Hand-over after the visit to the cytometer company

They sell flow cytometers to hospital laboratories and want a bench robot to sell beside them under their own name. Today a technician stains and lyses whole blood by hand, with open tubes and pipettes. The robot should do this from closed tubes, at 150 machines a year.

**A run**
- 40 blood tubes: twenty 13 x 75 (up to 83 mm long with stopper) and twenty 16 x 100 (up to 108 mm). Blood settles, so it must be remixed just before it is drawn. Their toughest stopper takes 44 N to pierce.
- 40 open staining tubes, 12 x 75, carried away as one batch; three carriers per machine. The needle must not have to pass over open tubes.
- 24 large and 3 small reagent vials, which fit holes of 21 and 14 mm. They go to the fridge together. No more than 0.3 mL may be left in a large vial.
- Doses from 20 µL (within 5 %) to 0.9 mL. A full run within an hour.

**Surroundings**
- Bench space 650 wide by 850 deep, open above; their crate allows 850 mm of height. At most 60 kg.
- 100 to 240 V mains, 150 W. RS-232 on a DE-9 socket. Four supply liquids and one waste line, whose hoses end in 1/4-28 fittings.
- Blood is infectious. If a whole rack leaks, 300 mL must stay in the machine. Surfaces are wiped with mild disinfectant.
- IEC 61010-1. Staff must see the work but not reach it, and one fault in the guarding must not let it run open.

**Money and our side**
Works cost at most €9,000, with €60,000 for all tools together. We are a sheet-metal and milling shop. Mould tools are bought outside, and the budget only allows ones that simply open and shut. Two fitters build the machines without optical alignment gear, so the axes must come out straight from the parts.

---

**What the needle has to do**

The 44 N stopper sizes most of this machine. It pushes on the needle, bends the arm, twists whatever holds the blood tubes and loads the vertical drive. I start at the needle.

It has to reach deep into a tube, so 108 mm of it stands free. I take the worst case, a point that can skid sideways: π²EI/(4L²). A 2 mm stainless tube with a 0.9 mm bore buckles at about 31 N, so it fails. At 2.5 mm it holds about 77 N, a little less once a vent groove is cut in. I choose 2.5 mm, in 316, with a closed point whose port lies in its flank.

**Three stations, one arm**

Blood, reagents and staining tubes must all lie under one needle. Side by side they take 169, 90 and 188 mm, 447 mm in all, which fits a base 500 wide.

A 5 x 8 rack for the staining tubes would be simplest, but the needle would cross open tubes to reach the inner ones. I put the 40 tubes in a ring that turns, and dose only at its rear, so the needle can come round behind it. At 86 mm radius the tubes stand 13.5 mm apart, which leaves 1.1 mm between 12.4 mm holes. At 80 mm radius only 0.2 mm would be left.

For remixing, a gripper could turn tubes one by one, but it would need 40 grips and jaws for two diameters. I turn the whole rack through 180 degrees instead. Its lid keeps the stoppers in, lets the needle through 7 mm holes, and holds the tube back when the needle is pulled out.

The outer tubes stand 30 mm off the rack's axis, so piercing twists it with 44 × 0.030 = 1.3 N m. The drive gives 1.6 N m, but only under power. A spring-shot bolt, 42 mm off the axis, therefore locks the upright rack and takes 31 N. A solenoid draws it before the rack turns.

**The arm**

A gantry carried at both ends is stiffer, but its front rail would hang into the top of the opening where people load tubes. I hang a cantilever from a beam at the rear. The Y beam is a hollow aluminium extrusion, 20 x 50 mm. With 44 N at the front row of blood tubes, 393 mm from its root, it bends by FL³/(3EI) = 0.07 mm. The root moment is 17.3 N m. The two X rails stand 87 mm apart, so each block sees about 200 N, which is little for a 15 mm profile rail.

X travels 380 mm, Y 300 mm and Z 165 mm. Raised, the tip stands 275 mm above the bench and clears the rack's lid grip by 20 mm. The lowest vial point needs 164.7 mm of stroke.

Servos would be quicker, but the cost aim rules them out. Steppers with encoders on X, Y and Z are enough:
- **X:** about 3 kg moves. At 10 m/s² that takes 30 N; motor and 10-tooth pulley give 60 N at 800 mm/s.
- **Y:** the same pulley with a smaller motor gives 30 N for about 1 kg.
- **Z:** a 25-tooth pinion of module 0.5 has a 6.25 mm radius, so 44 N asks 0.28 N m of a 0.59 N m motor. I rate the axis at 48 N. A power-off brake keeps the needle from dropping.

The fitters have no optical gear, so the milled parts do the aligning. A shoulder locates the Y beam's end, grooves locate the Y and Z blocks and the Z plate, and the X beam is dowelled to two milled uprights. M3 screws in 3.4 mm holes would let the X and Y rails stray by 0.2 mm either way, so each rail is pressed against a milled ridge 1 mm high, and so is the lower X block. Grooves would sink the upper X rail by 1 mm, onto two screw heads that lie only 0.5 mm deep. The Y beam is extruded 21 mm wide and milled to 20 mm on the rail's side, which leaves its ridge. The uprights are held by screws that come up through the deck, an aluminium plate that also carries the stations, and through the base's sheet. The folded column carries no part of the arm, so its bending errors don't reach the needle.

**Liquids**

A peristaltic pump is cheap, but its pulses are a poor match for 20 µL. I use a 1 mL glass syringe with a 30 mm stroke on a 2 mm lead screw. A full step of 0.01 mm moves 0.33 µL, against the 1 µL that 5 % allows. A 2.5 mL syringe of the same stroke would move 0.83 µL a step and use up nearly all of that.

The vials lean 10 degrees, so the last liquid gathers under the needle. An acetal block on an aluminium plate holds all 27; it sits on two pins and lifts off for the fridge.

The needle washes in a polypropylene tower. It empties itself into a 16 mm shaft, then stands in a 6.8 mm cup while clean liquid rises round it. A wash of 12 mL at 100 mL/min takes about 7 s.

Under the rack lies a seamless vacuum-formed tray. Its pan is about 139 x 255 x 14 mm inside, or 0.49 L. As the rack turns, its corners reach √(50² + 60²) = 78 mm from the axis, but the pan ends 66 mm out on the left and 74 mm on the right. A sloping brim therefore carries the tray's inside out to 81 mm on both sides. On the right it passes above the shield's ledge, and on the left the cradle's side plate stands outside it.

**Keeping hands out**

A smoked acrylic hood covers the arm. An injection tool for something 444 mm wide would swallow the tool money, so it is vacuum formed. Hooks at the front and two screws at the rear make it a fixed guard.

The front needs opening every run. A hinged door would need pivots and swing room, so I use a lift-off acrylic shield, bent hot from one sheet. It stands on the base in use and parks on the hood. Two magnets face two reed switches, with leads in opposite frame rails. One switch holds a relay and the other a transistor, in series in the motor supply, so either alone stops the motors. Two switches under the hood's rear rim feed one channel each, since a single one that stuck would let the machine run with the hood off.

**How the rest is made**

- **Sheet steel** for base, column and panels: laser cut, folded and powder coated or zinc plated. Edges that hands meet are brushed first.
- **Milled aluminium** for most of the arm, cradle and rack.
- **Moulded ABS** where milling would repeat many holes or deep cells: 450 carousel bases, 900 tiers and 450 caps a year, the frame corners and the tube insert. All draw straight, without sliding cores.
- **Printed nylon** for the shield's small fittings, at 300 of each a year.
- **One rotary drive design**, built twice, serves carousel and rack: a size 17 stepper, a 5:1 belt, and the same housing and spindle.

**Cables, assembly and service**

Flat bonded cable bands roll between trays and masts at 22 mm radius, and need no chain. The power supply sits in the column under a sloping cover; wash pump, waste pump and selector lie lower, in a drawer at the rear.

The fitters start with base and deck, then add the carousel drive, the finished cradle, uprights, boards and column. X beam, Y arm and Z head follow, then frame, panels and hood. For service the pump drawer comes out with its tubes on, and the rear panel opens to the boards.

**Check against the brief**

- **Tubes, vials and three carriers:** met in number and hole size. One carrier works while the others are stored, and the vials lift off together. A 108 mm tube has only about 0.2 mm left under the lid; whether the tolerances of rack, sole and tube use that up has still to be worked out.
- **Remixing:** the rack can turn before each draw; how well that mixes is to be tested.
- **Needle not over open tubes:** possible, since the tubes end at y = 235 mm and the needle reaches 370 mm. The programmed move from blood to staining tube still cuts straight across the ring, and must be led round behind it.
- **Piercing 44 N:** not yet shown. The 48 N rating is my estimate and the margin is only 9 %, though 68 N should be there for short peaks; the thrust at piercing speed must be measured before release.
- **0.3 mL left in a vial:** I estimate 0.2 mL; to be tested. The Z stroke has only 0.3 mm to spare there.
- **Doses:** the syringe holds 33.2 mm² × 30 mm = 0.995 mL, met. Accuracy at 20 µL is to be tested.
- **Run within an hour:** that allows 90 s a tube. Three washes take 22 s, each turn of the rack over and back 6 s, and each other move a second or so; to be tested. Waiting for stain and lysis comes on top, and those times must be asked of the buyer.
- **Size:** 588 mm wide over the handles, about 750 mm deep with the shield closed and 770 mm high with it parked; met. Lifting the parked shield straight off takes some 430 mm of free height. The drip tray slides out to 418 mm right of the middle, past the bench space; whether that side is free is a question for the buyer.
- **Mass:** about 48 kg by estimate; to be weighed.
- **Mains and 150 W:** the supply takes 100 to 240 V and gives 24 V × 6.5 A = 156 W. At full load that is over 150 W even before its losses, so the controller must limit what runs at once. The real draw is to be measured.
- **Serial socket, four liquids, waste:** met, with a DE-9 socket and five 1/4-28 unions.
- **300 mL leak:** met, with 0.49 L, while the rack stands upright or upside down. As it turns, the tray's brim reaches 3 mm past its corners, and the controller turns it at 90 degrees a second at most. The corners then move at 0.12 m/s, and a drop that leaves one falls for some 0.13 s and lands at most √(78² + 16²) = 80 mm out, inside the rim at 81 mm. At 180 degrees a second it would land 84 mm out. But the tray lies loose and can stand some 3 mm out, which brings its left rim in to 78 mm; it needs a catch, which isn't in the model yet. The corners pass only some 2 mm above the tray's floor and dip into a spill; that they throw none of it over the rim is to be tested.
- **Wiping with disinfectant:** the bare aluminium in the rack is to be tested.
- **One fault in the guarding:** the shield has two channels. The hood is a fixed guard that comes off only with a key, and has two switches, each of which feeds one channel. If one switch sticks, the other channel still stops the motors; that each does so alone is to be tested.
- **IEC 61010-1:** certification is to be tested. Gaps round the closed shield should be about 5 mm and need a test finger. There is no stop button: drawing the shield away stops the machine.
- **Cost and tools:** not costed. Steppers, the shared drive, the formed hood and the straight-draw moulds serve them. Quotes are needed for the parts against €9,000, and for five moulds, two forming tools and two extrusion dies against €60,000.
- **Alignment from the parts:** dowels, grooves and ridges provide it, and the upper X block takes its place from its rail; to be tested on the first build.

One more tight spot: the X cable band passes the hood with an estimated 1.8 mm, so its clip must be set with care.

design.py (build123d, millimetres) builds the pieces and their assembly, and ends with product, the parts list, where each made piece names the folder of its shop programs. Its other words: bodies: what moves as one, the first standing still; joins: how the copies of a body hold; joints: a tree, each at 0 in the pose drawn; stops: copies that meet at the end of a range; couples: gears, screws, belts and cables; cables: drawn only; order: each copy with the way it comes from, and how far; show: about six seconds of the product at work; limbs: a latch, tab or flap that bends as part of its piece; carries: the load of its use; yearly: how many are made in a year; spec: the ratings, loads, sizes and flows of such a product; drives: what moves each axis; tools: tool points with their payload. Part 1 of 6:

FILE: design.py
"""Flow cytometry sample preparation workstation: a piercing probe on an XYZ arm over a carousel, a reagent block and an inverting blood rack."""

import itertools
import math
from functools import cache

from build123d import *


UP, DOWN, LEFT, RIGHT, FRONT, BACK = (0, 0, 1), (0, 0, -1), (-1, 0, 0), (1, 0, 0), (0, -1, 0), (0, 1, 0)
PITCH = {3: 0.5, 4: 0.7, 5: 0.8, 6: 1.0, 8: 1.25}
CLEARANCE = {3: 3.4, 4: 4.5, 5: 5.5, 6: 6.6}
COUNTERBORE = {3: 6, 4: 8, 5: 9.5, 6: 11}
CLINCH_HOLE = {3: 4.2, 4: 5.4, 5: 6.4}
MIDDLE, DRAFT, PRESS = [(0, 0, 0)], 0.55, 0.02  # a pressed pin's hole is reamed that much under
INSIDE_R, CORNER_R = 1.2, 1.8  # in mouldings: where a wall meets its floor, and where two walls meet


def grid(xs, ys, zs):
    """Every point with one of the given x, y and z."""
    return list(itertools.product(*(v if isinstance(v, (tuple, list)) else (v,) for v in (xs, ys, zs))))


def pair(half, middle=0):
    return (middle - half, middle + half)


def row(first, pitch, count):
    return [first + k * pitch for k in range(count)]


def ring(radius, count, z=0, start=0, centre=(0, 0)):
    turns = [math.radians(start + 360 * k / count) for k in range(count)]
    return [(centre[0] + radius * math.cos(a), centre[1] + radius * math.sin(a), z) for a in turns]


def shifted(points, x=0, y=0, z=0):
    return [(p[0] + x, p[1] + y, p[2] + z) for p in points]


def place(point, z_dir, x_dir=None):
    return Location(Plane(point, x_dir=x_dir, z_dir=z_dir))


def seats(points, way, unit=Location()):
    """A place on each point of a face that looks that way."""
    return [unit * place(p, way) for p in points]


def seen(points, unit, origin=Location()):
    """Points of one unit in the coordinates of another."""
    return [tuple((origin.inverse() * unit * Pos(*p)).position) for p in points]


# ---- Main sizes
WIDTH, DEPTH, BASE_H, DECK_Z = 500, 650, 84, 100
COLUMN_Y, COLUMN_H = 414, 328
FRAME_Y, FRAME_H, FRAME_T = -62, 53, 19
FRAME_Z = DECK_Z + COLUMN_H
HALF, INSIDE = WIDTH / 2, WIDTH / 2 - FRAME_T
PROBE_X, PROBE_Y = -40, 250  # where the arm is parked
X_REACH, Y_REACH, Z_TRAVEL = (-180, 200), (70, 370), 165
BELT_Z, BEAM_Y, CARRIAGE_Y = 396, 516, 490

# ---- Bought parts: catalogue sizes
RAILS = {9: (6.5, 3.5, 20), 12: (8, 4.5, 25), 15: (10, 4.5, 40)}  # MGN rail: height, counterbore, pitch
BLOCKS = {9: (39.9, 20, 10, 2, 16, 15), 12: (45.4, 27, 13, 3, 20, 20), 15: (58.8, 32, 16, 4, 25, 25)}  # MGN-H block: length, width, height, gap, holes
NEMA17, NEMA17_HOLES, NEMA17_PILOT, NEMA17_SHAFT = 42.3, 31, 22, 5
NEMA23, NEMA23_HOLES, NEMA23_PILOT, NEMA23_SHAFT, NEMA23_FLANGE = 56.4, 47.1, 38.1, 6.35, 5
MOTOR_L = {"X": 56, "Y": 48, "Z": 48, "drive": 39, "pump": 40}
ENCODER_L, BRAKE_D, BRAKE_L, SHAFT_FLAT = 10, 32, 14, 0.5
XL_TURN, XL_OUTSIDE, XL_WIDTH, XL_BACK, XL_OFFSET = 50.8, 15.66, 9.5, 1.2, 8.25
XL_INNER = XL_OUTSIDE / 2
GT2_TEETH, GT2_OUTSIDE, GT2_WIDTH, GT2_BACK = (16, 80), (9.68, 50.42), 9, 0.8
PULLEY_HUB = 7
FORK_HOLES, FORK_EAR, FORK_H, LEAD_HOLE = 19, 2.5, 14, 5.5
BUFFER_D, BUMPER_D, BUFFER_H, BUFFER_STUD = 14, 8, 8, 5
BARB_D, BARB_BORE, BARB_L = 4, 2.6, 10  # every barb takes 5 x 3 tube
PUMP_INLET, PUMP_OUTLET = grid((-2, -18), -15 - BARB_L, 44)
LEAD = 2

# ---- Base and deck; origin on the deck at the front edge
DECK = Pos(0, 0, DECK_Z)
BASE_T, PANEL_T, RETURN_W = 2, 1.5, 38
EDGE_BREAK, RELIEF_L = 0.3, 30  # the housing's cut edges are brushed off by the first; those under the second lie in corners and reliefs
FOOT_D, FOOT_H = 26, DECK_Z - BASE_H - PANEL_T
FIELD_X, FIELD_Y, SEAM = 226, (23, 405), 0.5
DECK_T, DECK_RIM, DECK_END = 8, 16, 560
DECK_STUDS = grid(pair(235), (60, 214, 370), 0)
FEET = grid(pair(218), (21, DEPTH - 21), -BASE_H)
BOTTOM_SCREWS = grid(0, (21, DEPTH - 21), -BASE_H)
LAMP_AT = (-225, 0, -25)
EARTH_AT, LOCK_T, EARTH_NUT_H = (-200, 625, -BASE_T), 1.5, 3.2
DRAWER_HALF, DRAWER_EAR, DRAWER_Y, DRAWER_Z, DRAWER_WINDOW = 170, 25, 570, -67.5, (-73, -11)
DRAWER_SCREWS = grid(pair(DRAWER_HALF + 15), DEPTH, (-56, -20))
PORT_PITCH, PORT_RISE = 24, 13
BULKHEADS = grid(row(-1.5 * PORT_PITCH, PORT_PITCH, 5), DEPTH + PANEL_T, DRAWER_Z + PORT_RISE)
PUMPS_AT, SELECTOR_AT, PUMP_HOLES = grid((-135, 105), 590, DRAWER_Z), (0, 590, DRAWER_Z), 40
PUMP_SCREWS = [p for x, y, z in (*PUMPS_AT, SELECTOR_AT) for p in grid(pair(PUMP_HOLES / 2, x), y, z)]
CABLE_WAY, TUBE_WAY, MIXER_WAY = (90, 480, 0), (-120, 445, 0), (112, 342, 0)
CAROUSEL_AT = (-128, 143)

# ---- Reagent block and wash well
REAGENT_X, REAGENT_Y, REAGENT_W, REAGENT_L, REAGENT_T = 25, 50, 90, 288, 16
NEST_X, NEST_Y, NEST_R, NEST_SEAM = pair(48, REAGENT_X), (44, 344), 3, (2, 1)
CHILL_T, CHILL_SETBACK = 14, 14
REAGENT = Pos(REAGENT_X, REAGENT_Y, DECK_Z)
VIAL_D, VIAL_PITCH, SMALL_D = 21, 28, 14
VIAL_DEPTH, VIAL_LEAN, VIAL_AIM = 20, 10, 7  # the vials lean to the right, and the probe goes straight down through the neck to the floor's low side
VIAL_AXIS = Vector(UP).rotate(Axis.Y, VIAL_LEAN)
VIALS = grid(row(-VIAL_PITCH, VIAL_PITCH, 3), row(76, VIAL_PITCH, 8), CHILL_T + REAGENT_T)
SMALL_VIALS = grid(row(-VIAL_PITCH, VIAL_PITCH, 3), 52, CHILL_T + REAGENT_T)
REAGENT_PINS = [(-30, 28, 0), (20, 28, 0)]  # offset, so that the block goes on one way only
REAGENT_SCREWS = [(-10, 28, 0), (34, 28, 0), *grid(pair(VIAL_PITCH / 2), 258, 0)]
WELL_AT, WELL_W, WELL_L, WELL_H = (50, 370), 60, 48, 54
WELL = Pos(*WELL_AT, DECK_Z)
TOWER_W, TOWER_H, WELL_SCREWS = 24, 133, grid(pair(22), 16, 0)
TOWER_X, BASIN_W, BASIN_Y, WEIR_Z = (TOWER_W - WELL_W) / 2, 18, (-21, 11), 124  # the weir stands above the line that a stopper wets on the probe
CUP_AT, CUP_D, PLUG_M, PLUG_THREAD, PLUG_HEAD, PLUG_SINK = (TOWER_X, -15), 6.8, 8, 12, (12, 3), (13, 3.5)
SHAFT_AT, SHAFT_D, SHAFT_FLOOR, DRAIN_THREAD = (TOWER_X, 0), 16, 14, 6

# ---- Column; origin at the foot of its front face
COLUMN = Pos(0, COLUMN_Y, DECK_Z)
COLUMN_D, COLUMN_LIP = DEPTH - COLUMN_Y, 20
NOTCH_X, NOTCH_Z = 240, 275  # the arm's way through the front wall
COLUMN_SCREWS = grid(pair(239), (36, 181), 0)
REAR_SCREWS = grid(pair(239), COLUMN_D, (30, 165, 300))
SERVICE_Y, SERVICE_Z = (38, 158), (17, 82)
SERVICE_STUDS = grid(-HALF, (50, 146), 91)
INLET_AT, INLET_HOLES = (-HALF, 182, 54), 60
COLUMN_EARTH, PANEL_EARTH = (-HALF, INLET_AT[1], 110), (-200, COLUMN_D, 70)
INLET_SCREWS = grid(-HALF, INLET_AT[1], pair(INLET_HOLES / 2, INLET_AT[2]))
TUBE_GROMMETS = [(-127, 0, 190), (-108, 0, 190)]
LOOP_FOOT = 179  # the supply tube hangs down to this height
FAN_AT, FAN_HOLES = (0, COLUMN_D - PANEL_T, 282), 71.5
FAN_SCREWS = grid(pair(FAN_HOLES / 2), COLUMN_D, pair(FAN_HOLES / 2, FAN_AT[2]))
PORT_AT, PORT_HOLES = (-150, COLUMN_D - PANEL_T, 110), 25  # DE-9
PORT_W, PORT_H = 20.5, 11.4  # cut-out for a DE-9 behind the panel, IEC 60807-3
JACK_H, JACK_STUD, JACK_THREAD, JACK_DEPTH = 4.8, 6, 2.84, 4  # the lead's screws go into 4-40 UNC
PORT_SCREWS = grid(pair(PORT_HOLES / 2, PORT_AT[0]), COLUMN_D, PORT_AT[2])
TANK_AT = (-105, COLUMN_D, PORT_AT[2])  # the socket of the tanks' float switches
UPRIGHT_X, UPRIGHT_T, UPRIGHT_Y = 160, 12, (26, 138)
UPRIGHT_SCREWS, UPRIGHT_DOWEL = (41, 124), 82
PLATE_Y, PLATE_Z, PLATE_SCREWS = UPRIGHT_Y[1], (15, 245), (30, 230)
BOARD_W, BOARD_H, BOARD_T, BOARD_INSET, STANDOFF_L = 140, 90, 1.6, 5, 8
BOARD_HOLES = grid(pair(BOARD_W / 2 - BOARD_INSET), pair(BOARD_H / 2 - BOARD_INSET), 0)
BOARDS = [place((x, PLATE_Y + STANDOFF_L, z), BACK, LEFT) for x, z in ((76, 190), (-76, 190), (-76, 80))]
SOCKET_ROW, SOCKET_H, CHANNELS = 38, 7, (-38, 2, 42)
STEPPER_SOCKETS = {"supply": (-62, 4), "bus": (-62, -14), "hold": (63, -24),
                   **{f"{kind} {k}": (x + aside, side * SOCKET_ROW) for k, x in enumerate(CHANNELS, 1) for kind, aside, side in (("motor", 0, 1), ("encoder", -7, -1), ("home", 6, -1))}}
CONTROLLER_SOCKETS = {"supply": (-62, 4), "tanks": (63, 24), "shield 1": (-64, 20), "shield 2": (-64, -24), "hood 2": (-52, -24),
                      **{name: (x, SOCKET_ROW) for name, x in (("motors 1", -46), ("motors 2", -32), ("fan", -19), ("bus 1", 4), ("bus 2", 22), ("level", 40))},
                      **{name: (x, -SOCKET_ROW) for name, x in (("hood 1", -50), ("lamp", -39), ("waste pump", -28), ("wash pump", -17), ("selector", -2), ("valve", 16.5), ("lid", 33), ("serial", 46))}}
LEVEL_SOCKETS = {"probe": (-15, 6), "level": (14, 6)}
STANDOFFS = [p for board in BOARDS for p in seen(shifted(BOARD_HOLES, z=-STANDOFF_L), board)]
SUPPLY_AT, SUPPLY_HOLES, PLATE_WAY = (-40, PLATE_Y, 75), 78, (CABLE_WAY[0], PLATE_Y, 80)
SUPPLY_SCREWS = grid(pair(SUPPLY_HOLES / 2, SUPPLY_AT[0]), PLATE_Y + PANEL_T, SUPPLY_AT[2])
ROOF_X, ROOF_Y, ROOF_Z, ROOF_SLOPE = (-150, 56), 80, 131, 6  # the cover over the supply
ROOF_SCREWS = grid((ROOF_X[0] + 20, ROOF_X[1] - 20), PLATE_Y, ROOF_Z + 8)

# ---- Stops and seats of the arm
STOP_L, STOP_W, STOP_H, STOP_SINK, STOP_AXIS = 30, 14, 15, 4.5, 8
STOP_SCREWS = grid((14, 24), 0, 0)
SEAT, SEAT_PLAY = 1, 0.1  # depth and clearance of the grooves that locate rail, blocks and plates
RIDGE_W, RIDGE_END = 3, 18  # the ridges under the X and Y rails are as high as a groove is deep, and end that far short of the rails

# ---- X beam; origin on its face at the height of the belt
BEAM = Pos(0, BEAM_Y, BELT_Z)
BEAM_T, BEAM_Z, BEAM_HALF, BEAM_STEP = 15, (-46, 76), 246, 29
X_PULLEY, X_RAIL_Z, X_RAIL_L, X_BLOCK, IDLER_SLOT = 215, (-30, 57), 446, -3, 6
X_RAIL_AT = sum(X_REACH) / 2 + X_BLOCK
BEAM_SCREWS, BEAM_DOWEL = (0, 34), 17
BRACKET_T, BRACKET_L, BRACKET_Z = 14, 90, (38, 76)
BRACKET_SCREWS = grid(pair(INSIDE - BRACKET_T / 2), 0, (46, 68))
FRAME_SCREWS_Y, FRAME_MID = (45, 93), FRAME_Z + FRAME_H / 2 - BELT_Z
X_MOTOR_SCREWS = grid(pair(NEMA23_HOLES / 2, X_PULLEY), BEAM_T, pair(NEMA23_HOLES / 2))
X_CLAMP_X, X_CLAMP_TOP, FLAG_T = (-20, 0), 33, 1
X_STOPS = [place((X_REACH[0] + X_CLAMP_X[0] - BUFFER_H, 0, 18.5), FRONT, LEFT), place((X_REACH[1] + X_CLAMP_X[1] + BUFFER_H, 0, 23), FRONT, RIGHT)]
X_FORK = place((-215, 0, X_CLAMP_TOP + FLAG_T / 2), FRONT, RIGHT)

# ---- X carriage and Y beam; origin on the carriage's face, in line with the probe
ARM = Pos(PROBE_X, CARRIAGE_Y, BELT_Z)
CARRIAGE_T, CARRIAGE_Z, CARRIAGE_RIGHT = BEAM_Y - CARRIAGE_Y - BLOCKS[15][2], (-48, 75), 24
X_BLOCK_SCREWS = [p for z in X_RAIL_Z for p in grid(pair(BLOCKS[15][4] / 2, X_BLOCK), 0, pair(BLOCKS[15][5] / 2, z))]
JAW, SLIT_REACH, CLAMP_DEPTH = 3.5, XL_WIDTH / 2 + 0.2, 14
TOOTH_D, TOOTH_SINK, TEETH_AT = 2.6, 0.3, row(-1.5 * XL_TURN / 10, XL_TURN / 10, 4)  # grooves for four teeth of the XL belt
X_CLAMP_SCREWS = grid((-15, -5), 0, 21)
X_SLIT_ROOT = BEAM_Y - CARRIAGE_Y - XL_OFFSET - SLIT_REACH
X_GROOVES = grid([sum(X_CLAMP_X) / 2 + x for x in TEETH_AT], CARRIAGE_T + CLAMP_DEPTH, XL_INNER - TOOTH_SINK)
X_FLAG = place((-16, CARRIAGE_T + 4, X_CLAMP_TOP), UP, LEFT)
Y_BEAM_X, Y_BEAM_Z, Y_BEAM_L, Y_BEAM_WALLS = (-48, -28), (20, 70), 430, (3, 5, 9)
Y_BEAM_SCREWS = grid(sum(Y_BEAM_X) / 2, SEAT, (24.5, 65.5))
Y_BELT_X, Y_PULLEY, Y_IDLER, IDLER_WASHER = -40, -24, -405, 1
Y_BELT_Z = Y_BEAM_Z[0] - IDLER_WASHER - XL_OFFSET
Y_PLATE_Z, Y_PLATE_HALF = (-10, -2), 22
Y_PLATE_SCREWS = grid(pair(10, Y_BELT_X), 0, sum(Y_PLATE_Z) / 2)
Y_MOTOR_SCREWS = grid(pair(NEMA17_HOLES / 2, Y_BELT_X), pair(NEMA17_HOLES / 2, Y_PULLEY), Y_PLATE_Z[1])
Y_RAIL_Z, Y_RAIL_L, Y_BLOCK = 36, 355, 66
Y_RAIL_AT = sum(Y_REACH) / 2 + Y_BLOCK - CARRIAGE_Y
SIDE_TOP = 57.5
Y_FORK = place((Y_BEAM_X[1], -21, SIDE_TOP + FLAG_T / 2), RIGHT, BACK)

# ---- Z head; origin on the probe's axis
HEAD = Pos(PROBE_X, PROBE_Y, BELT_Z)
MODULE, PINION_TEETH, BACKLASH = 0.5, 25, 0.05
RACK_X, RACK_Y, RACK_Z, RACK_TOOTHED = (-6, 7), (12, 20), (2, 252), 116
PINION_X, PINION_Z = RACK_X[1] - MODULE + MODULE * PINION_TEETH / 2, 7
PINION_FACE, PINION_HUB, RACK_FIRST_GAP = 7, (11, 8), PINION_Z - 2.5 * math.pi * MODULE
Z_RAIL_Y = RACK_Y[1] - SEAT
Z_PLATE_Y = row(Z_RAIL_Y + BLOCKS[9][2] - SEAT, 8, 2)
Z_PLATE_X, Z_PLATE_Z, Z_PLATE_NECK, Z_PLATE_HEAD = (-18, 35), (-15, 74), (28, 28), -12
LUG_X, LUG_Z = Y_BEAM_X[1] + 2, (50, 67)
Y_STOP = place((Y_BEAM_X[1], Y_REACH[0] - CARRIAGE_Y + Z_PLATE_Y[0] - BUFFER_H, 58), RIGHT, FRONT)
SIDE_X, SIDE_FRONT, SIDE_END = (Y_BEAM_X[1] + BLOCKS[12][2] - SEAT, -9), Z_PLATE_Y[1] - SEAT, 84
SIDE_MID, NOSE_Y, NOSE_Z = (sum(SIDE_X) + SEAT) / 2, CARRIAGE_Y - BUFFER_H - Y_REACH[1], (27, 39)
Y_BUFFER = (SIDE_MID, 0, sum(NOSE_Z) / 2)
SIDE_SCREWS = grid(SIDE_MID, Z_PLATE_Y[0], (-5, 25))
Y_BLOCK_SCREWS = grid(SIDE_X[1], pair(BLOCKS[12][4] / 2, Y_BLOCK), pair(BLOCKS[12][5] / 2, Y_RAIL_Z))
Y_CLAMP_AT, Y_CLAMP_X, Y_CLAMP_Z = 58, (Y_BELT_X + XL_INNER - JAW, SIDE_X[0]), (-1.5, 17)
Y_CLAMP_SCREWS = grid(Y_CLAMP_X[0], pair(6, Y_CLAMP_AT), 2)
Y_GROOVES = grid(Y_BELT_X + XL_INNER - TOOTH_SINK, [Y_CLAMP_AT + y for y in TEETH_AT], Y_CLAMP_Z[1])
Y_FLAG = place((sum(SIDE_X) / 2, SIDE_END - 4, SIDE_TOP), UP, BACK)
Z_BLOCK, Z_BLOCK_SINK, Z_RAIL_L, Z_RAIL_AT = 52, 4.7, 208, 134
Z_BLOCK_SCREWS = grid(pair(BLOCKS[9][5] / 2), Z_PLATE_Y[1], pair(BLOCKS[9][4] / 2, Z_BLOCK))
Z_MOTOR_SCREWS = grid(pair(NEMA17_HOLES / 2, PINION_X), Z_PLATE_Y[0], pair(NEMA17_HOLES / 2, PINION_Z))
Z_BUMPERS = grid(0, Z_RAIL_Y, (26, 243))
HOLDER_X, HOLDER_Z, HOLDER_FRONT, HOLDER_LEG, HOLDER_CHEEK = (-11, 21), (12, 30), -7, (4.5, 60), 6
HOLDER_SCREWS, HOLDER_SINK = grid(0, RACK_Y[0] - HOLDER_LEG[0], (36, 54)), 1.7
Z_FLAG = place((HOLDER_X[1], 6, 25), RIGHT, UP)
Z_FORK = place((HOLDER_X[1] + FLAG_T / 2, Z_PLATE_Y[0], 59), FRONT, UP)
FLAG_HOLES = grid((-8, 0), 0, 0)
PROBE_D, PROBE_WALL, PROBE_TIP, PROBE_FREE = 2.5, 0.8, -121, 108
PROBE_BORE, POINT_L, POINT_CONE, POINT_TIP = PROBE_D - 2 * PROBE_WALL, 8, 4, (1.5, 0.7)
POINT_FLOOR, PORT_Z = 0.9, 1.25
VENT_X, VENT_DEPTH, VENT_ANGLE = (30, PROBE_FREE - POINT_L - 1), 0.35, 60
HUB_COLLAR, HUB_FLATS, HUB_SHANK, HUB_THREAD, HUB_BORE = (10, 3), 8, 6, 10, PROBE_D + 0.05
HUB_TOP, UNION_THREAD, UNION_L = HOLDER_Z[1] + HUB_THREAD, 6, 24
PROBE_L = HUB_TOP - PROBE_TIP - POINT_L
LINE_CLIP, LINE_EYE, LINE_EAR = place((0, RACK_Y[0], 214), FRONT, LEFT), (8, 0, 3.1), 1.6
LEVEL_W, LEVEL_H, LEVEL_SPACER = 44, 24, 5
LEVEL = place((SIDE_X[1] + LEVEL_SPACER, 61, 45), RIGHT, BACK)
LEVEL_HOLES = grid(pair(17.5), -7.5, 0)

# ---- Flat cable bands: their cores are bonded side by side in one 2.8 thick silicone jacket, which guides itself as it rolls between a tray and a mast
CORE_PITCH, X_CORES, Y_CORES, CLIP_W, CLIP_T, CLIP_EAR, LOOP_R = 2.8, 9, 6, 8, 2, 6.5, 22
X_TRAY_X, X_TRAY_W, X_BAND_Y = (-12, 200), 46, 17
X_TRAY_SCREWS = grid((-4, 90, 190), X_BAND_Y - CLIP_EAR, BEAM_Z[1])
X_MAST_X, X_MAST_TOP = (-31, 0), BEAM_Z[1] + PANEL_T + 2 * LOOP_R
X_MAST_LEG, X_LIP_X, X_LIP_W, X_LIP_H = 55, -6, 28, 6
X_MAST_SCREWS = grid((-26, -5), CARRIAGE_T / 2, CARRIAGE_Z[1])
Y_TRAY_X, Y_TRAY_Y, Y_TRAY_T, Y_TRAY_H, Y_BAND_X = (Y_BEAM_X[0], -15), (-400, -30), 1, 6, -34
Y_BAND_LANDS = Y_TRAY_Y[1] - 4  # the band comes down into the tray clear of its rear edge
Y_TRAY_SCREWS = grid(Y_BAND_X - CLIP_EAR, (-380, -205, -50), Y_BEAM_Z[1])
Y_MAST_TOP, Y_MAST_SCREWS = Y_BEAM_Z[1] + Y_TRAY_T + 2 * LOOP_R, grid((-6, 4), Z_PLATE_Y[1], 69)
CLIPS = [BEAM * place((X_TRAY_SCREWS[0][0], X_BAND_Y, BEAM_Z[1] + PANEL_T), UP, BACK),  # origin at the band's edge, +x across it
         ARM * place((-12, BEAM_Y + X_BAND_Y - CARRIAGE_Y, X_MAST_TOP), UP, BACK),
         ARM * place((Y_BAND_X, Y_TRAY_SCREWS[1][1], Y_BEAM_Z[1] + Y_TRAY_T), UP, RIGHT),
         HEAD * place((Y_BAND_X + Y_CORES * CORE_PITCH, 52, Y_MAST_TOP), UP, LEFT)]
CLIP_SCREW = [(-CLIP_EAR, 0, 0)]

# ---- Frame, hood and shield
FRAME = Pos(0, FRAME_Y, FRAME_Z)
GROOVES, GROOVE_PITCH, GROOVE_W, GROOVE_DEPTH = 8, 5.8, 2.8, 1.2
RAIL_WALL, RAIL_CAP, RAIL_WEB = 3, 5, 9
FRAME_L = DEPTH - FRAME_Y
LONG_RAIL, SHORT_RAIL = FRAME_L - 2 * FRAME_T, 2 * INSIDE
VOID_Y, VOID_Z = (RAIL_WALL, FRAME_T - RAIL_WALL - GROOVE_DEPTH), (RAIL_WEB / 2, FRAME_H / 2 - RAIL_CAP)
TENON_L, TENON_PLAY, TENON_SCREW = 28, 0.3, 16
TENON_Z = (-VOID_Z[1], -VOID_Z[0] - 2 * TENON_PLAY)
RAIL_PLACES = {  # origin in the middle of the inner face, +y outward
    "left": FRAME * place((-INSIDE, FRAME_L / 2, FRAME_H / 2), UP, BACK),
    "right": FRAME * place((INSIDE, FRAME_L / 2, FRAME_H / 2), UP, FRONT),
    "front": FRAME * place((0, FRAME_T, FRAME_H / 2), UP, LEFT),
    "rear": FRAME * place((0, FRAME_L - FRAME_T, FRAME_H / 2), UP, RIGHT),
}
CORNERS = [FRAME * place((x, y, FRAME_H / 2), UP, way) for x, y, way in (
    (INSIDE, FRAME_L - FRAME_T, RIGHT), (-INSIDE, FRAME_L - FRAME_T, BACK), (-INSIDE, FRAME_T, LEFT), (INSIDE, FRAME_T, FRONT))]
CORNER_SCREWS = [(-TENON_SCREW, sum(VOID_Y) / 2, -FRAME_H / 2), (sum(VOID_Y) / 2, -TENON_SCREW, -FRAME_H / 2)]
NAME_PLATE, NAME_W, NAME_H, NAME_T = FRAME * place((-144, 0, FRAME_H / 2), FRONT, RIGHT), 102, 30, 1
HOOD_Z, HOOD_HALF, HOOD_Y, HOOD_WALL = 474, 222, (-41, 626), 2.7
HOOD_H, HOOD_SLOPE, HOOD_DRAFT = 197, 6, {"front": 6, "rear": 3, "side": 2.6}
HOOD_NOSE, HOOD_TAIL, HOOD_EDGE = 85, 40, 22
HOOD, REST_TOP = Pos(0, 0, HOOD_Z), HOOD_Z - FRAME_Z - FRAME_H / 2 - 0.1
REST_X, REST_W, REST_T, REST_HOLES = 130, 34, 12, 18
REST_SCREWS = [p for x in pair(REST_X) for p in grid(pair(REST_HOLES / 2, x), 0, 0)]
SIDE_PADS, REAR_PADS = grid(pair(LONG_RAIL / 2 - 60), 0, 22), grid(pair(180), 0, 22)  # they centre the hood
HOOD_SCREW_Z, HOOD_HOLE = 19, 6  # over the rim; the holes leave the acrylic room to grow
HOOD_FIXINGS = [Pos(x, HOOD_Y[1] - HOOD_SCREW_Z * math.tan(math.radians(HOOD_DRAFT["rear"])), HOOD_SCREW_Z) * Rot(HOOD_DRAFT["rear"] - 90, 0, 0) for x in pair(REST_X)]
HOOK_X, HOOK_W, HOOK_T, HOOK_LAP, HOOK_CATCH, HOOK_PLAY = 70, 20, 7, 15, 5, 0.5
SWITCH_X, SWITCH_HOLES = pair(70), 22  # on the rear rail, one for each channel
REED_X, REED_L, REED_DEPTH = 212, 25, 10.5  # one at each end of the front rail
SWITCH_SCREWS = [p for x in SWITCH_X for p in grid(pair(SWITCH_HOLES / 2, x), 0, 0)]
LEAD_WAYS = {side: ((ahead * (LONG_RAIL / 2 - 36), 0, -sum(VOID_Z) / 2), (ahead * (36 - LONG_RAIL / 2), sum(VOID_Y) / 2, -FRAME_H / 2))
             for side, ahead in (("right", 1), ("left", -1))}  # in and out: each reed switch's lead runs in a side rail of its own
SHIELD_T, SHIELD_HALF, SHIELD_L, SHIELD_H, SHIELD_SKEW, SHIELD_STEP, SHIELD_Y = 6, 260, 362, 405, 11, (48, 87), 178
SKEW = math.tan(math.radians(SHIELD_SKEW))
HANDLE_SPANS, HANDLE_D, HANDLE_H, HANDLE_R, HANDLE_INSET, HANDLE_DROP = (260, 196, 196), 8, 30, 14, 16, 141
WASHER_T, WAVE_T, BUTTON_H = 0.8, 0.5, 2.2
SHIELD_TILT = math.degrees(math.atan((WASHER_T + WAVE_T + BUTTON_H) / (SHIELD_L - HANDLE_INSET - 2)))  # parked, it lies on its front edge and two screw heads
SHIELD = HOOD * Pos(0, 0, HOOD_H) * Rot(HOOD_SLOPE, 0, 0) * Pos(0, SHIELD_Y, 0) * Rot(SHIELD_TILT, 0, 0) * Pos(0, 0, SHIELD_T)
SLANT = (0, math.sin(math.radians(SHIELD_SKEW)), -math.cos(math.radians(SHIELD_SKEW)))
HANDLES = [place((0, SHIELD_L - HANDLE_INSET, 0), UP, RIGHT),
           *(place((s * SHIELD_HALF, SHIELD_L - HANDLE_INSET + (HANDLE_DROP - 2 * SHIELD_T) * SKEW, -HANDLE_DROP), (s, 0, 0), SLANT) for s in (-1, 1))]
HANDLE_FEET = [grid(pair(span / 2), 0, 0) for span in HANDLE_SPANS]
LEDGE_L, LEDGE_W, LEDGE_INSET, LEDGE_SKIRT, LEDGE_PLAY, LEDGE_LEAD = 200, 10.5, 3, 7, 0.7, (5, 20)
LEDGES = [Pos(side * (SHIELD_HALF - SHIELD_T), SHIELD_L, -2 * SHIELD_T) * Rot(SHIELD_SKEW, 0, 0) * place((0, -LEDGE_INSET, -LEDGE_L / 2 - 8), FRONT, (0, 0, side)) for side in (-1, 1)]
SHIELD_MAGNETS = grid(pair(REED_X), 7, -SHIELD_T)  # in use they face the reed switches
CAP_SIZE, CAP_WALL, CAP_GRIP, GLIDE_Z, GLIDE_L = 22, 2.5, 14, -66, 22
GUARD_X, GUARD_FOOT, GUARD_FLANGES, GUARD_TONGUE = HALF - 1, 12, (19, 15), (172, 28)  # on the column; the tongue under the frame
GUARD_STUDS = {side: grid(side * (GUARD_X - 12), -PANEL_T, (30, 140, 250)) for side in (-1, 1)}
GUARD_SCREWS = {side: grid(side * (INSIDE + sum(VOID_Y) / 2), (-160, -40), COLUMN_H) for side in (-1, 1)}

# ---- Rotary drive of carousel and rack; origin on the mounting face, +z to the load, +x to the motor
DRIVE_CENTRES, HOUSING_D, HOUSING_L, SPIGOT_D, SPIGOT_L, SEAT_D = 56.3, 46, 40, 27, 10, 22
DRIVE_SCREWS, DRIVE_PLATE_T, DRIVE_PLATE_W, TENSION = ring(18, 3, start=60), 3, 48, 3
DRIVE_MOTOR_SCREWS = grid(pair(NEMA17_HOLES / 2, DRIVE_CENTRES), pair(NEMA17_HOLES / 2), -HOUSING_L - DRIVE_PLATE_T)
LIP_T, END_PLAY = 1, 0.15
BEARINGS = {"608": (8, 12.5, 22, 7), "6900": (10, 13.8, 22, 6)}
FLANGE_D, FLANGE_Z, PILOT_D, PILOT_L = 40, (10.5, 14.5), 12, 3
FLANGE_SCREWS = ring(16.5, 3, FLANGE_Z[1], 90)
COLLAR_L, DRIVE_BELT_Z, DISC_Z, DISC_D, DISC_T, DISC_SLOTS = 4, -HOUSING_L - 17, -HOUSING_L - 26, 72, 1, 40
TAB_X, DISC_PLAY, DISC_PAST, END_CAP_L = -44, 0.04, 0.8, 5
DRIVE_FORK = place((TAB_X, 0, DISC_Z - DISC_T / 2), RIGHT, BACK)
CAROUSEL_DRIVE = DECK * place((*CAROUSEL_AT, -DECK_T), UP, BACK)

# ---- Carousel
PLATTER_D, PLATTER_WEB, NOSE_D, NOSE_H, KEY_AT = 70, 3.5, 24, 8, (27, 0, 0)
PLATTER = CAROUSEL_DRIVE * Pos(0, 0, FLANGE_Z[1] + PLATTER_WEB)
CAROUSEL_D, CAROUSEL_WALL, TIER_H, DRUM_D = 188, 2.5, 21, 150
TUBES, TUBE_R, TUBE_HOLE, TUBE_SEAT = 40, 86, 12.4, 7  # for 12 x 75 tubes
CAROUSEL_H = 2 * (CAROUSEL_WALL + TIER_H)
POSTS_R, POST_D, POST_FLOOR, BOSS_H, ROOT_R = 56, 11, 2, 10, 0.8
POST_FLOOR_R, MOUTH = 0.6, 1.2  # the screw's head clears the first; holes are chamfered by the second, to clear the root of what enters them
POSTS, POST_L = ring(POSTS_R, 4, start=45), 2 * TIER_H - BOSS_H - 0.1
CAROUSELS = [PLATTER * Pos(0, 0, k * CAROUSEL_H) for k in range(3)]

# ---- Cradle and blood rack; origin on the front block's face
CRADLE_X, CRADLE_Y, CRADLE_W, AXIS_H = 165, 27, 154, 82
CRADLE, RACK = Pos(CRADLE_X, CRADLE_Y, DECK_Z), Pos(CRADLE_X, CRADLE_Y, DECK_Z + AXIS_H)
BLOCK_T, BLOCK_H, CHEEK = 35, 100, (7, 3)
FREE_SEAT_D, FREE_SEAT_L = SEAT_D + 0.02, 8  # the front bearing's outer ring slides in this seat, and has 1 mm to float
RACK_W, RACK_ENDS, END_T, RACK_BOTTOM, RACK_TOP = 100, (39, 289), 10, -60, 49
RACK_SPAN = (RACK_ENDS[0] + END_T, RACK_ENDS[1] - END_T)
FLOOR_H, FLOOR_WEB, FLOOR_LEG, LID_T, LID_RIM = 33, 3, 10, 4, (8, 10)
GUSSET_L, GUSSET_W, GUSSET_LAND = 30, 7, 2
MIXER_Y = RACK_ENDS[1] + FLANGE_Z[1]
MIXER_DRIVE = RACK * place((0, MIXER_Y, 0), FRONT, DOWN)
WALL_H, COVER_END = 138, 383
CRADLE_SIDE_T, CRADLE_SIDE_H, CRADLE_SIDE_FOOT, CRADLE_SIDE_X = 2, 38, 17, -86
TRAY_X, TRAY_Y = (CRADLE_SIDE_X + CRADLE_SIDE_FOOT + 1, CRADLE_W / 2 - 1), (BLOCK_T + 0.5, MIXER_Y - DECK_T - 0.5)
TRAY_H, TRAY_T, TRAY_DRAFT, TRAY_OUT = 14, 1.6, 3, 170
BRIM_X, BRIM_TOP = 83, 19  # past the turning rack's corners, and low enough to slide out under the upright rack
BLOCK_SCREWS, WALL_SCREWS = grid(pair(55), 23, 0), grid(pair(55), MIXER_Y - DECK_T / 2, 0)
CRADLE_SIDE_SCREWS, COVER_SCREWS = grid(CRADLE_SIDE_X + 11, (80, 268), 0), grid(pair(50), MIXER_Y - DECK_T / 2, WALL_H)
BOLT_X, BOLT_D, BOLT_PLAY, BOLT_IN, BOLT_STROKE, BOLT_PILOT = -42, 6, 0.1, 4, 5, 10  # the index bolt that locks the upright rack
BOLT, BOLT_SCREWS = RACK * place((BOLT_X, MIXER_Y, 0), FRONT, UP), grid(pair(10.5), 0, 0)
SENSOR_AT, SENSOR_GAP, SENSOR_L, VANE_SPACER = (59.5, RACK_ENDS[1] + 2, -35), 1.5, 30, 2  # the lid's sensor and its vane
VANE_SCREWS = grid(RACK_W / 2, (255, 271), RACK_TOP - LID_RIM[1] / 2)
TUBE_PITCH, FIRST_TUBE, PIERCE_HOLE = (20, 21), 70, 7
TUBE_COLUMNS, TUBE_ROWS = row(-1.5 * TUBE_PITCH[0], TUBE_PITCH[0], 4), row(FIRST_TUBE, TUBE_PITCH[1], 10)
SHORT_TUBES, SHORT_HOLE, SHORT_SEAT = grid(TUBE_COLUMNS, TUBE_ROWS[:5], 0), 13.8, RACK_TOP - 83.5  # 13 x 75 tubes, up to 83 long with their closures
LONG_TUBES, LONG_HOLE, LONG_SEAT_D = grid(TUBE_COLUMNS, TUBE_ROWS[5:], 0), 16.6, 13.5  # 16 x 100 tubes, up to 108 long with their closures
BLOOD_TUBES = SHORT_TUBES + LONG_TUBES
INSERT_TOP, INSERT_DECK, INSERT_W, INSERT_WALLS = 0, 3, 83, row(FIRST_TUBE - TUBE_PITCH[1] / 2, TUBE_PITCH[1], 11)
SOLE_Z, INSERT_END, INSERT_PLAY = row(RACK_BOTTOM + FLOOR_WEB, PANEL_T, 2), INSERT_WALLS[-1] + 3.5, 0.5
INSERT_SCREWS, INSERT_POSTS = grid(0, (RACK_SPAN[0] + 7.5, *INSERT_WALLS[6::3]), SOLE_Z[0]), INSERT_WALLS[2::6]
CRATE_WALL, CRATE_HALF, CRATE_END_R, CRATE_BOSS, CRATE_POST = 2.4, RACK_W / 2 - FLOOR_LEG - 0.3, 1, (9.8, 6.2), 9
SLEEVE_D, SEAT_T, SEAT_DRAIN = 17.4, 2, 4  # a short tube's sleeve, and its seat
FLOOR_SCREWS_X, FLOOR_SCREWS_Z = pair(45), RACK_BOTTOM + FLOOR_H / 2
GUSSET_X, GUSSET_SCREW = pair((RACK_W - GUSSET_W) / 2), 3.5
LATCH_Y, LATCH_Z, LATCH_T, LATCH_PLAY, LATCH_HOLES = 143, RACK_BOTTOM + FLOOR_H - 16, 1.2, 0.4, grid(0, (0, 10), 0)
FLARE, FLARE_L, KEEPER_Z, KEEPER_D, KEEPER_DEPTH = 35, 5, RACK_TOP - 6, 3, 5
GRIP_W, GRIP_H, GRIP_D, GRIP_R, GRIP_Y = 28, 20, 3, 5, 55
HINGE_W, HINGE_R, LEAF_T, LEAF_L, HINGE_HOLES = 40, 3, 2, 10, grid(pair(14), 6.5, 0)
HINGE = Pos(0, RACK_ENDS[1] - END_T, RACK_TOP + LID_T + HINGE_R)
LEAVES = [Pos(0, 0, -HINGE_R), Pos(0, 0, -HINGE_R) * Rot(0, 0, 180)]  # the seats of the fixed and the moving leaf
TO_NOTCH = (COLUMN * Pos(CRADLE_X, 0, NOTCH_Z)).position - (RACK * HINGE).position  # open, the lid leans past centre on the column
LID_SWING = round(TO_NOTCH.get_angle(Vector(FRONT)) + math.degrees(math.asin(HINGE_R / TO_NOTCH.length)), 1)

# ---- Syringe pump; origin on the inner face of the column's wall
PUMP = COLUMN * Pos(-60, PANEL_T, 90)
PUMP_HALF, PUMP_Z, PUMP_T, SHELF_T, STROKE = 38, (-6, 174), 6, 8, 30
PUMP_WINDOW, PUMP_FIXINGS = (24, 28, 168), grid(pair(31), 0, (20, 160))
SHELF_SCREWS, SCREW_Y, SYRINGE_Y, PLUNGER_Z, BARREL_Z = grid(pair(10), 0, SHELF_T / 2), 30, -12, 70, (80, 135)
PUMP_MOTOR_SCREWS = grid(pair(NEMA17_HOLES / 2), pair(NEMA17_HOLES / 2, SCREW_Y), SHELF_T)
PUMP_RAIL_X, PUMP_RAIL_L, PUMP_RAIL_AT = 18, 80, 56
NUT_BLOCK = ((-13, 31), (PUMP_T + BLOCKS[9][2], 43.3), pair(13, PLUNGER_Z))
PUMP_BLOCK_SCREWS = grid(pair(BLOCKS[9][5] / 2, PUMP_RAIL_X), NUT_BLOCK[1][1], pair(BLOCKS[9][4] / 2, PLUNGER_Z))
NUT_SCREWS, NUT_FLANGE = grid(0, pair(8, SCREW_Y), NUT_BLOCK[2][1]), 3.5
SYRINGE_NOSE, VALVE_THREAD = 5.5, 5  # 1/4-28 flat-bottom port: the nose seals on its floor, and the shoulder stays clear
VALVE_Z = BARREL_Z[1] + SYRINGE_NOSE - VALVE_THREAD
VALVE_SCREWS, VALVE_LEAD = grid(pair(10), PUMP_T, VALVE_Z + 20), (0, PUMP_T, VALVE_Z + 8)
PUMP_FLAG = place((NUT_BLOCK[0][0], NUT_BLOCK[1][0] + 5, NUT_BLOCK[2][1] - 4), LEFT, UP)
PUMP_FORK = place((NUT_BLOCK[0][0] - FLAG_T / 2, PUMP_T, NUT_BLOCK[2][1] + 15), BACK, UP)
FORK_SCREWS = grid(pair(FORK_HOLES / 2), 0, 0)


# ---- Features
def block(x, y, z, mode=Mode.ADD):
    """A box between two x, two y and two z."""
    with Locations((sum(x) / 2, sum(y) / 2, sum(z) / 2)):
        Box(abs(x[1] - x[0]), abs(y[1] - y[0]), abs(z[1] - z[0]), mode=mode)


def bosses(points, way, d, height):
    with Locations(*seats(points, way)):
        Cylinder(d / 2, height, align=(Align.CENTER, Align.CENTER, Align.MIN))


def holes(points, way, d, depth):
    """Holes into the face that looks that way."""
    with Locations(*seats(points, way)):
        Cylinder(d / 2, depth, align=(Align.CENTER, Align.CENTER, Align.MAX), mode=Mode.SUBTRACT)


def tapped(points, way, m, depth):
    """Blind threads; the drill goes three pitches further."""
    holes(points, way, m, depth)
    holes(points, way, m - PITCH[m], depth + 3 * PITCH[m])


def doweled(points, way, d, depth):
    """Blind reamed holes, which end in the drill's point."""
    holes(points, way, d, depth)
    cones([Vector(p) - Vector(way) * depth for p in points], way, d, 0, 0.3 * d)


def counterbored(points, way, m, depth, sink):
    holes(points, way, CLEARANCE[m], depth)
    holes(points, way, COUNTERBORE[m], sink)


def cones(points, way, mouth, root, depth):
    with Locations(*seats(points, way)):
        Cone(root / 2, mouth / 2, depth, align=(Align.CENTER, Align.CENTER, Align.MAX), mode=Mode.SUBTRACT)


def countersunk(points, way, m, depth):
    """For ISO 10642 heads."""
    holes(points, way, CLEARANCE[m], depth)
    cones(points, way, 2.24 * m, CLEARANCE[m], (2.24 * m - CLEARANCE[m]) / 2)


def drafted(points, z, d, height, mode=Mode.ADD, draft=1):
    """Drafted bosses or cores, d across at z, that narrow over their height, upward or downward."""
    with Locations(*seats([(x, y, z) for x, y, _ in points], UP if height > 0 else DOWN)):
        Cone(d / 2, d / 2 - abs(height) * math.tan(math.radians(draft)), abs(height), align=(Align.CENTER, Align.CENTER, Align.MIN), mode=mode)


def tapered(outline, z, height, mode=Mode.ADD):
    """A drafted wall or core with that outline at z, which narrows over its height, upward or downward."""
    way = UP if height > 0 else DOWN
    with BuildPart() as wall:
        extrude(Pos(0, 0, z) * outline, abs(height), dir=way)
        draft(wall.faces() - wall.faces().filter_by(Plane.XY), Plane((0, 0, z), z_dir=way), DRAFT)
    add(wall.part, mode=mode)


def chamfered(points, way, d, depth):
    """Through holes of a moulding, with a chamfer at their mouth."""
    holes(points, way, d, depth)
    cones(points, way, d + 2 * MOUTH, d, MOUTH)


def edges_at(shape, z):
    """The edges that lie flat at that height."""
    return shape.edges().filter_by(lambda edge: all(abs(edge.position_at(t).Z - z) < 1e-4 for t in (0, 0.5, 1)))


def slots(points, way, along, length, width, depth):
    for point in points:
        with BuildSketch(Plane(point, x_dir=along, z_dir=way)) as slot:
            SlotCenterToCenter(length, width)
        extrude(slot.sketch, -depth, mode=Mode.SUBTRACT)


def pad(plane, u, v, height, radius, mode=Mode.ADD, taper=0):
    """A rounded rectangle between two u and two v of the plane, extruded along its normal."""
    with BuildSketch(plane) as outline:
        with Locations((sum(u) / 2, sum(v) / 2)):
            RectangleRounded(abs(u[1] - u[0]), abs(v[1] - v[0]), radius)
    extrude(outline.sketch, height, mode=mode, taper=taper)


def pocket(plane, u, v, height, radius):
    pad(plane, u, v, height, radius, Mode.SUBTRACT)


def prism(plane, corners, height, radius=0, mode=Mode.ADD):
    """A polygon with rounded corners, extruded along the plane's normal."""
    with BuildSketch(plane) as outline:
        Polygon(*corners, align=None)
        if radius:
            fillet(outline.vertices(), radius)
    extrude(outline.sketch, height, dir=plane.z_dir, mode=mode)


def turned(profile, mode=Mode.ADD):
    """Corners given as (diameter, z), revolved about Z."""
    with BuildSketch(Plane.XZ) as half:
        Polygon(*[(d / 2, z) for d, z in profile], align=None)
    revolve(half.sketch, Axis.Z, mode=mode)


def flange(start, end, out, up, length, t, wider=0):
    """Folds a leg of that straight length off an edge of a sheet's inner face; the inside radius is t."""
    start, end, out, up = Vector(start), Vector(end), Vector(out), Vector(up)
    along = (end - start).normalized()
    with BuildSketch(Plane(start + up * t, x_dir=out, z_dir=out.cross(up))) as bend:
        Circle(2 * t)
        Circle(t, mode=Mode.SUBTRACT)
        Rectangle(2 * t, 2 * t, align=(Align.MIN, Align.MAX), mode=Mode.INTERSECT)
    extrude(bend.sketch, (end - start).length, dir=along)
    if length:
        block(*zip(start - along * wider + (out + up) * t, end + along * wider + out * 2 * t + up * (t + length)))


def break_edges(sheet, t):
    """Takes the arris off both sides of a sheet's cut edges."""
    cuts = sheet.faces().filter_by(lambda face: 2 * face.area < t * sum(edge.length for edge in face.edges()))
    chamfer([edge for face in cuts for edge in face.edges() if edge.length > RELIEF_L], EDGE_BREAK)


def facing_front(y):
    """A plane with u = x and v = z; its normal points to the front."""
    return Plane.XZ.offset(-y)


def rail_holes(size, length):
    count = int((length - 12) // RAILS[size][2]) + 1
    return grid(row(-(count - 1) * RAILS[size][2] / 2, RAILS[size][2], count), 0, 0)


def block_holes(size):
    return grid(pair(BLOCKS[size][4] / 2), pair(BLOCKS[size][5] / 2), BLOCKS[size][2])


X_RAILS = [place((X_RAIL_AT, 0, z), FRONT, RIGHT) for z in X_RAIL_Z]
Y_RAIL = place((Y_BEAM_X[1], Y_RAIL_AT, Y_RAIL_Z), RIGHT, BACK)
Z_RAIL = place((0, Z_RAIL_Y, Z_RAIL_AT), BACK, UP)
PUMP_RAIL = place((PUMP_RAIL_X, PUMP_T, PUMP_RAIL_AT), BACK, UP)

# ---- Base
def make_base(brushed=True):
    """Folded from one sheet; the return flanges at front and rear carry feet and bottom panel."""
    t, edge = BASE_T, 2 * BASE_T
    ear = edge + 1 - BASE_H  # the ears that close the corners end clear of the lower bends
    with BuildPart() as base:
        block(pair(HALF - edge), (edge, DEPTH - edge), (-t, 0))
        for y, out in ((edge, -1), (DEPTH - edge, 1)):
            flange((edge - HALF, y, -t), (HALF - edge, y, -t), (0, out, 0), DOWN, BASE_H - 2 * edge, t, wider=edge)
            flange((edge - HALF, y + out * t, edge - BASE_H), (HALF - edge, y + out * t, edge - BASE_H), DOWN, (0, -out, 0), RETURN_W - edge, t)
        for side in (-1, 1):
            flange((side * (HALF - edge), edge, -t), (side * (HALF - edge), DEPTH - edge, -t), (side, 0, 0), DOWN, BASE_H - edge, t, wider=t - 0.5)
            for y in ((0, t), (DEPTH - t, DEPTH)):
                block((side * (HALF - edge), side * HALF), y, (-BASE_H, ear), Mode.SUBTRACT)
        fillet(edges_at(base, ear).filter_by(Axis.Y).filter_by(lambda corner: abs(corner.center().X) > HALF - t), t)  # where a hand lifts it
        pocket(Plane.XY, pair(FIELD_X), FIELD_Y, -t, 3)
        holes([*DECK_STUDS, (*EARTH_AT[:2], 0)], UP, 4, t)
        holes(shifted(COLUMN_SCREWS, y=COLUMN_Y), UP, 5, t)
        holes(grid(pair(UPRIGHT_X), [COLUMN_Y + y for y in (*UPRIGHT_SCREWS, UPRIGHT_DOWEL)], 0), UP, 8, t)
        holes([CABLE_WAY], UP, 36, t)
        holes([TUBE_WAY], UP, 22, t)
        holes(FEET, DOWN, CLINCH_HOLE[5], t)
        holes(BOTTOM_SCREWS, DOWN, CLINCH_HOLE[4], t)
        holes([LAMP_AT], FRONT, 8.3, t)
        pocket(facing_front(DEPTH), pair(DRAWER_HALF + 5), DRAWER_WINDOW, t, 4)
        holes(DRAWER_SCREWS, BACK, CLINCH_HOLE[4], t)
        if brushed:
            break_edges(base, t)
    return base.part


def make_pump_drawer(brushed=True):
    """Carries pumps, selector and unions; it comes out at the rear with its tubes and leads on."""
    t, edge = PANEL_T, DEPTH - PANEL_T
    with BuildPart() as drawer:
        block(pair(DRAWER_HALF), (DRAWER_Y, edge), (DRAWER_Z - t, DRAWER_Z))
        flange((-DRAWER_HALF, edge, DRAWER_Z), (DRAWER_HALF, edge, DRAWER_Z), BACK, UP, DRAWER_WINDOW[1] + 6 - DRAWER_Z - t, t, wider=DRAWER_EAR)
        fillet(drawer.edges().filter_by(Axis.Y).group_by(Axis.Z)[-1], 3)
        holes(PUMP_SCREWS, UP, CLEARANCE[4], t)
        holes(BULKHEADS, BACK, 8.3, t)
        holes(DRAWER_SCREWS, FRONT, 5, t)
        if brushed:
            break_edges(drawer, t)
    return drawer.part


def make_deck():
    """The datum of stations and arm. Its field stands flush in the base's window, its rim and tail lie under the base's top."""
    # A bead of silicone fills the seam round the field against spills; it isn't drawn
    rim, front, shoulder = FIELD_X + DECK_RIM, FIELD_Y[0] - DECK_RIM, FIELD_Y[1] + DECK_RIM
    tail = UPRIGHT_X + 25
    with BuildPart() as deck:
        prism(Plane.XY.offset(-DECK_T), [(-rim, front), (rim, front), (rim, shoulder), (tail, shoulder), (tail, DECK_END), (-tail, DECK_END), (-tail, shoulder), (-rim, shoulder)], DECK_T - BASE_T, 10)
        pad(Plane.XY.offset(-BASE_T), pair(FIELD_X - SEAM), (FIELD_Y[0] + SEAM, FIELD_Y[1] - SEAM), BASE_T, 3)
        with BuildSketch() as seam:
            with Locations((sum(NEST_X) / 2, sum(NEST_Y) / 2)):
                for more, mode in ((NEST_SEAM[0], Mode.ADD), (-NEST_SEAM[0], Mode.SUBTRACT)):
                    RectangleRounded(NEST_X[1] - NEST_X[0] + more, NEST_Y[1] - NEST_Y[0] + more, NEST_R + more / 2, mode=mode)
        extrude(seam.sketch, -NEST_SEAM[1], mode=Mode.SUBTRACT)
        holes(DECK_STUDS, UP, 5, DECK_T)
        holes(grid(pair(UPRIGHT_X), [COLUMN_Y + y for y in UPRIGHT_SCREWS], 0), UP, CLEARANCE[6], DECK_T)
        holes(grid(pair(UPRIGHT_X), COLUMN_Y + UPRIGHT_DOWEL, 0), UP, 6 - PRESS, DECK_T)
        holes([(*CAROUSEL_AT, 0)], UP, SPIGOT_D, DECK_T)
        holes(seen(shifted(DRIVE_SCREWS, z=DECK_T), CAROUSEL_DRIVE, DECK), UP, 4, DECK_T)
        holes(seen(REAGENT_PINS, REAGENT, DECK), UP, 4 - PRESS, DECK_T)
        holes(seen(CRADLE_SIDE_SCREWS, CRADLE, DECK), UP, 4, DECK_T)
        holes(seen(BLOCK_SCREWS, CRADLE, DECK), UP, CLEARANCE[5], DECK_T)
        holes(seen(WALL_SCREWS, CRADLE, DECK) + seen(WELL_SCREWS, WELL, DECK), UP, CLEARANCE[4], DECK_T)
        holes([TUBE_WAY, MIXER_WAY, *seen([(*SHAFT_AT, 0)], WELL, DECK)], UP, 16, DECK_T)
        holes([CABLE_WAY], UP, 30, DECK_T)
    return deck.part


def make_bottom_panel():
    t, half = PANEL_T, HALF - 7
    with BuildPart() as panel:
        block(pair(half), (4, DEPTH - 4), (-t, 0))
        for side in (-1, 1):
            flange((side * half, RETURN_W + 6, 0), (side * half, DEPTH - RETURN_W - 6, 0), (side, 0, 0), UP, 14, t)
            for y in ((4, RETURN_W + 6), (DEPTH - RETURN_W - 6, DEPTH - 4)):
                block((side * half, side * (half - 3)), y, (-t, 0), Mode.SUBTRACT)
        holes(shifted(FEET, z=BASE_H), UP, 6, t)
        holes(shifted(BOTTOM_SCREWS, z=BASE_H), UP, 5, t)
        holes(grid(row(-150, 100, 4), 585, 0), UP, 8, t)  # a leak runs out here
    return panel.part
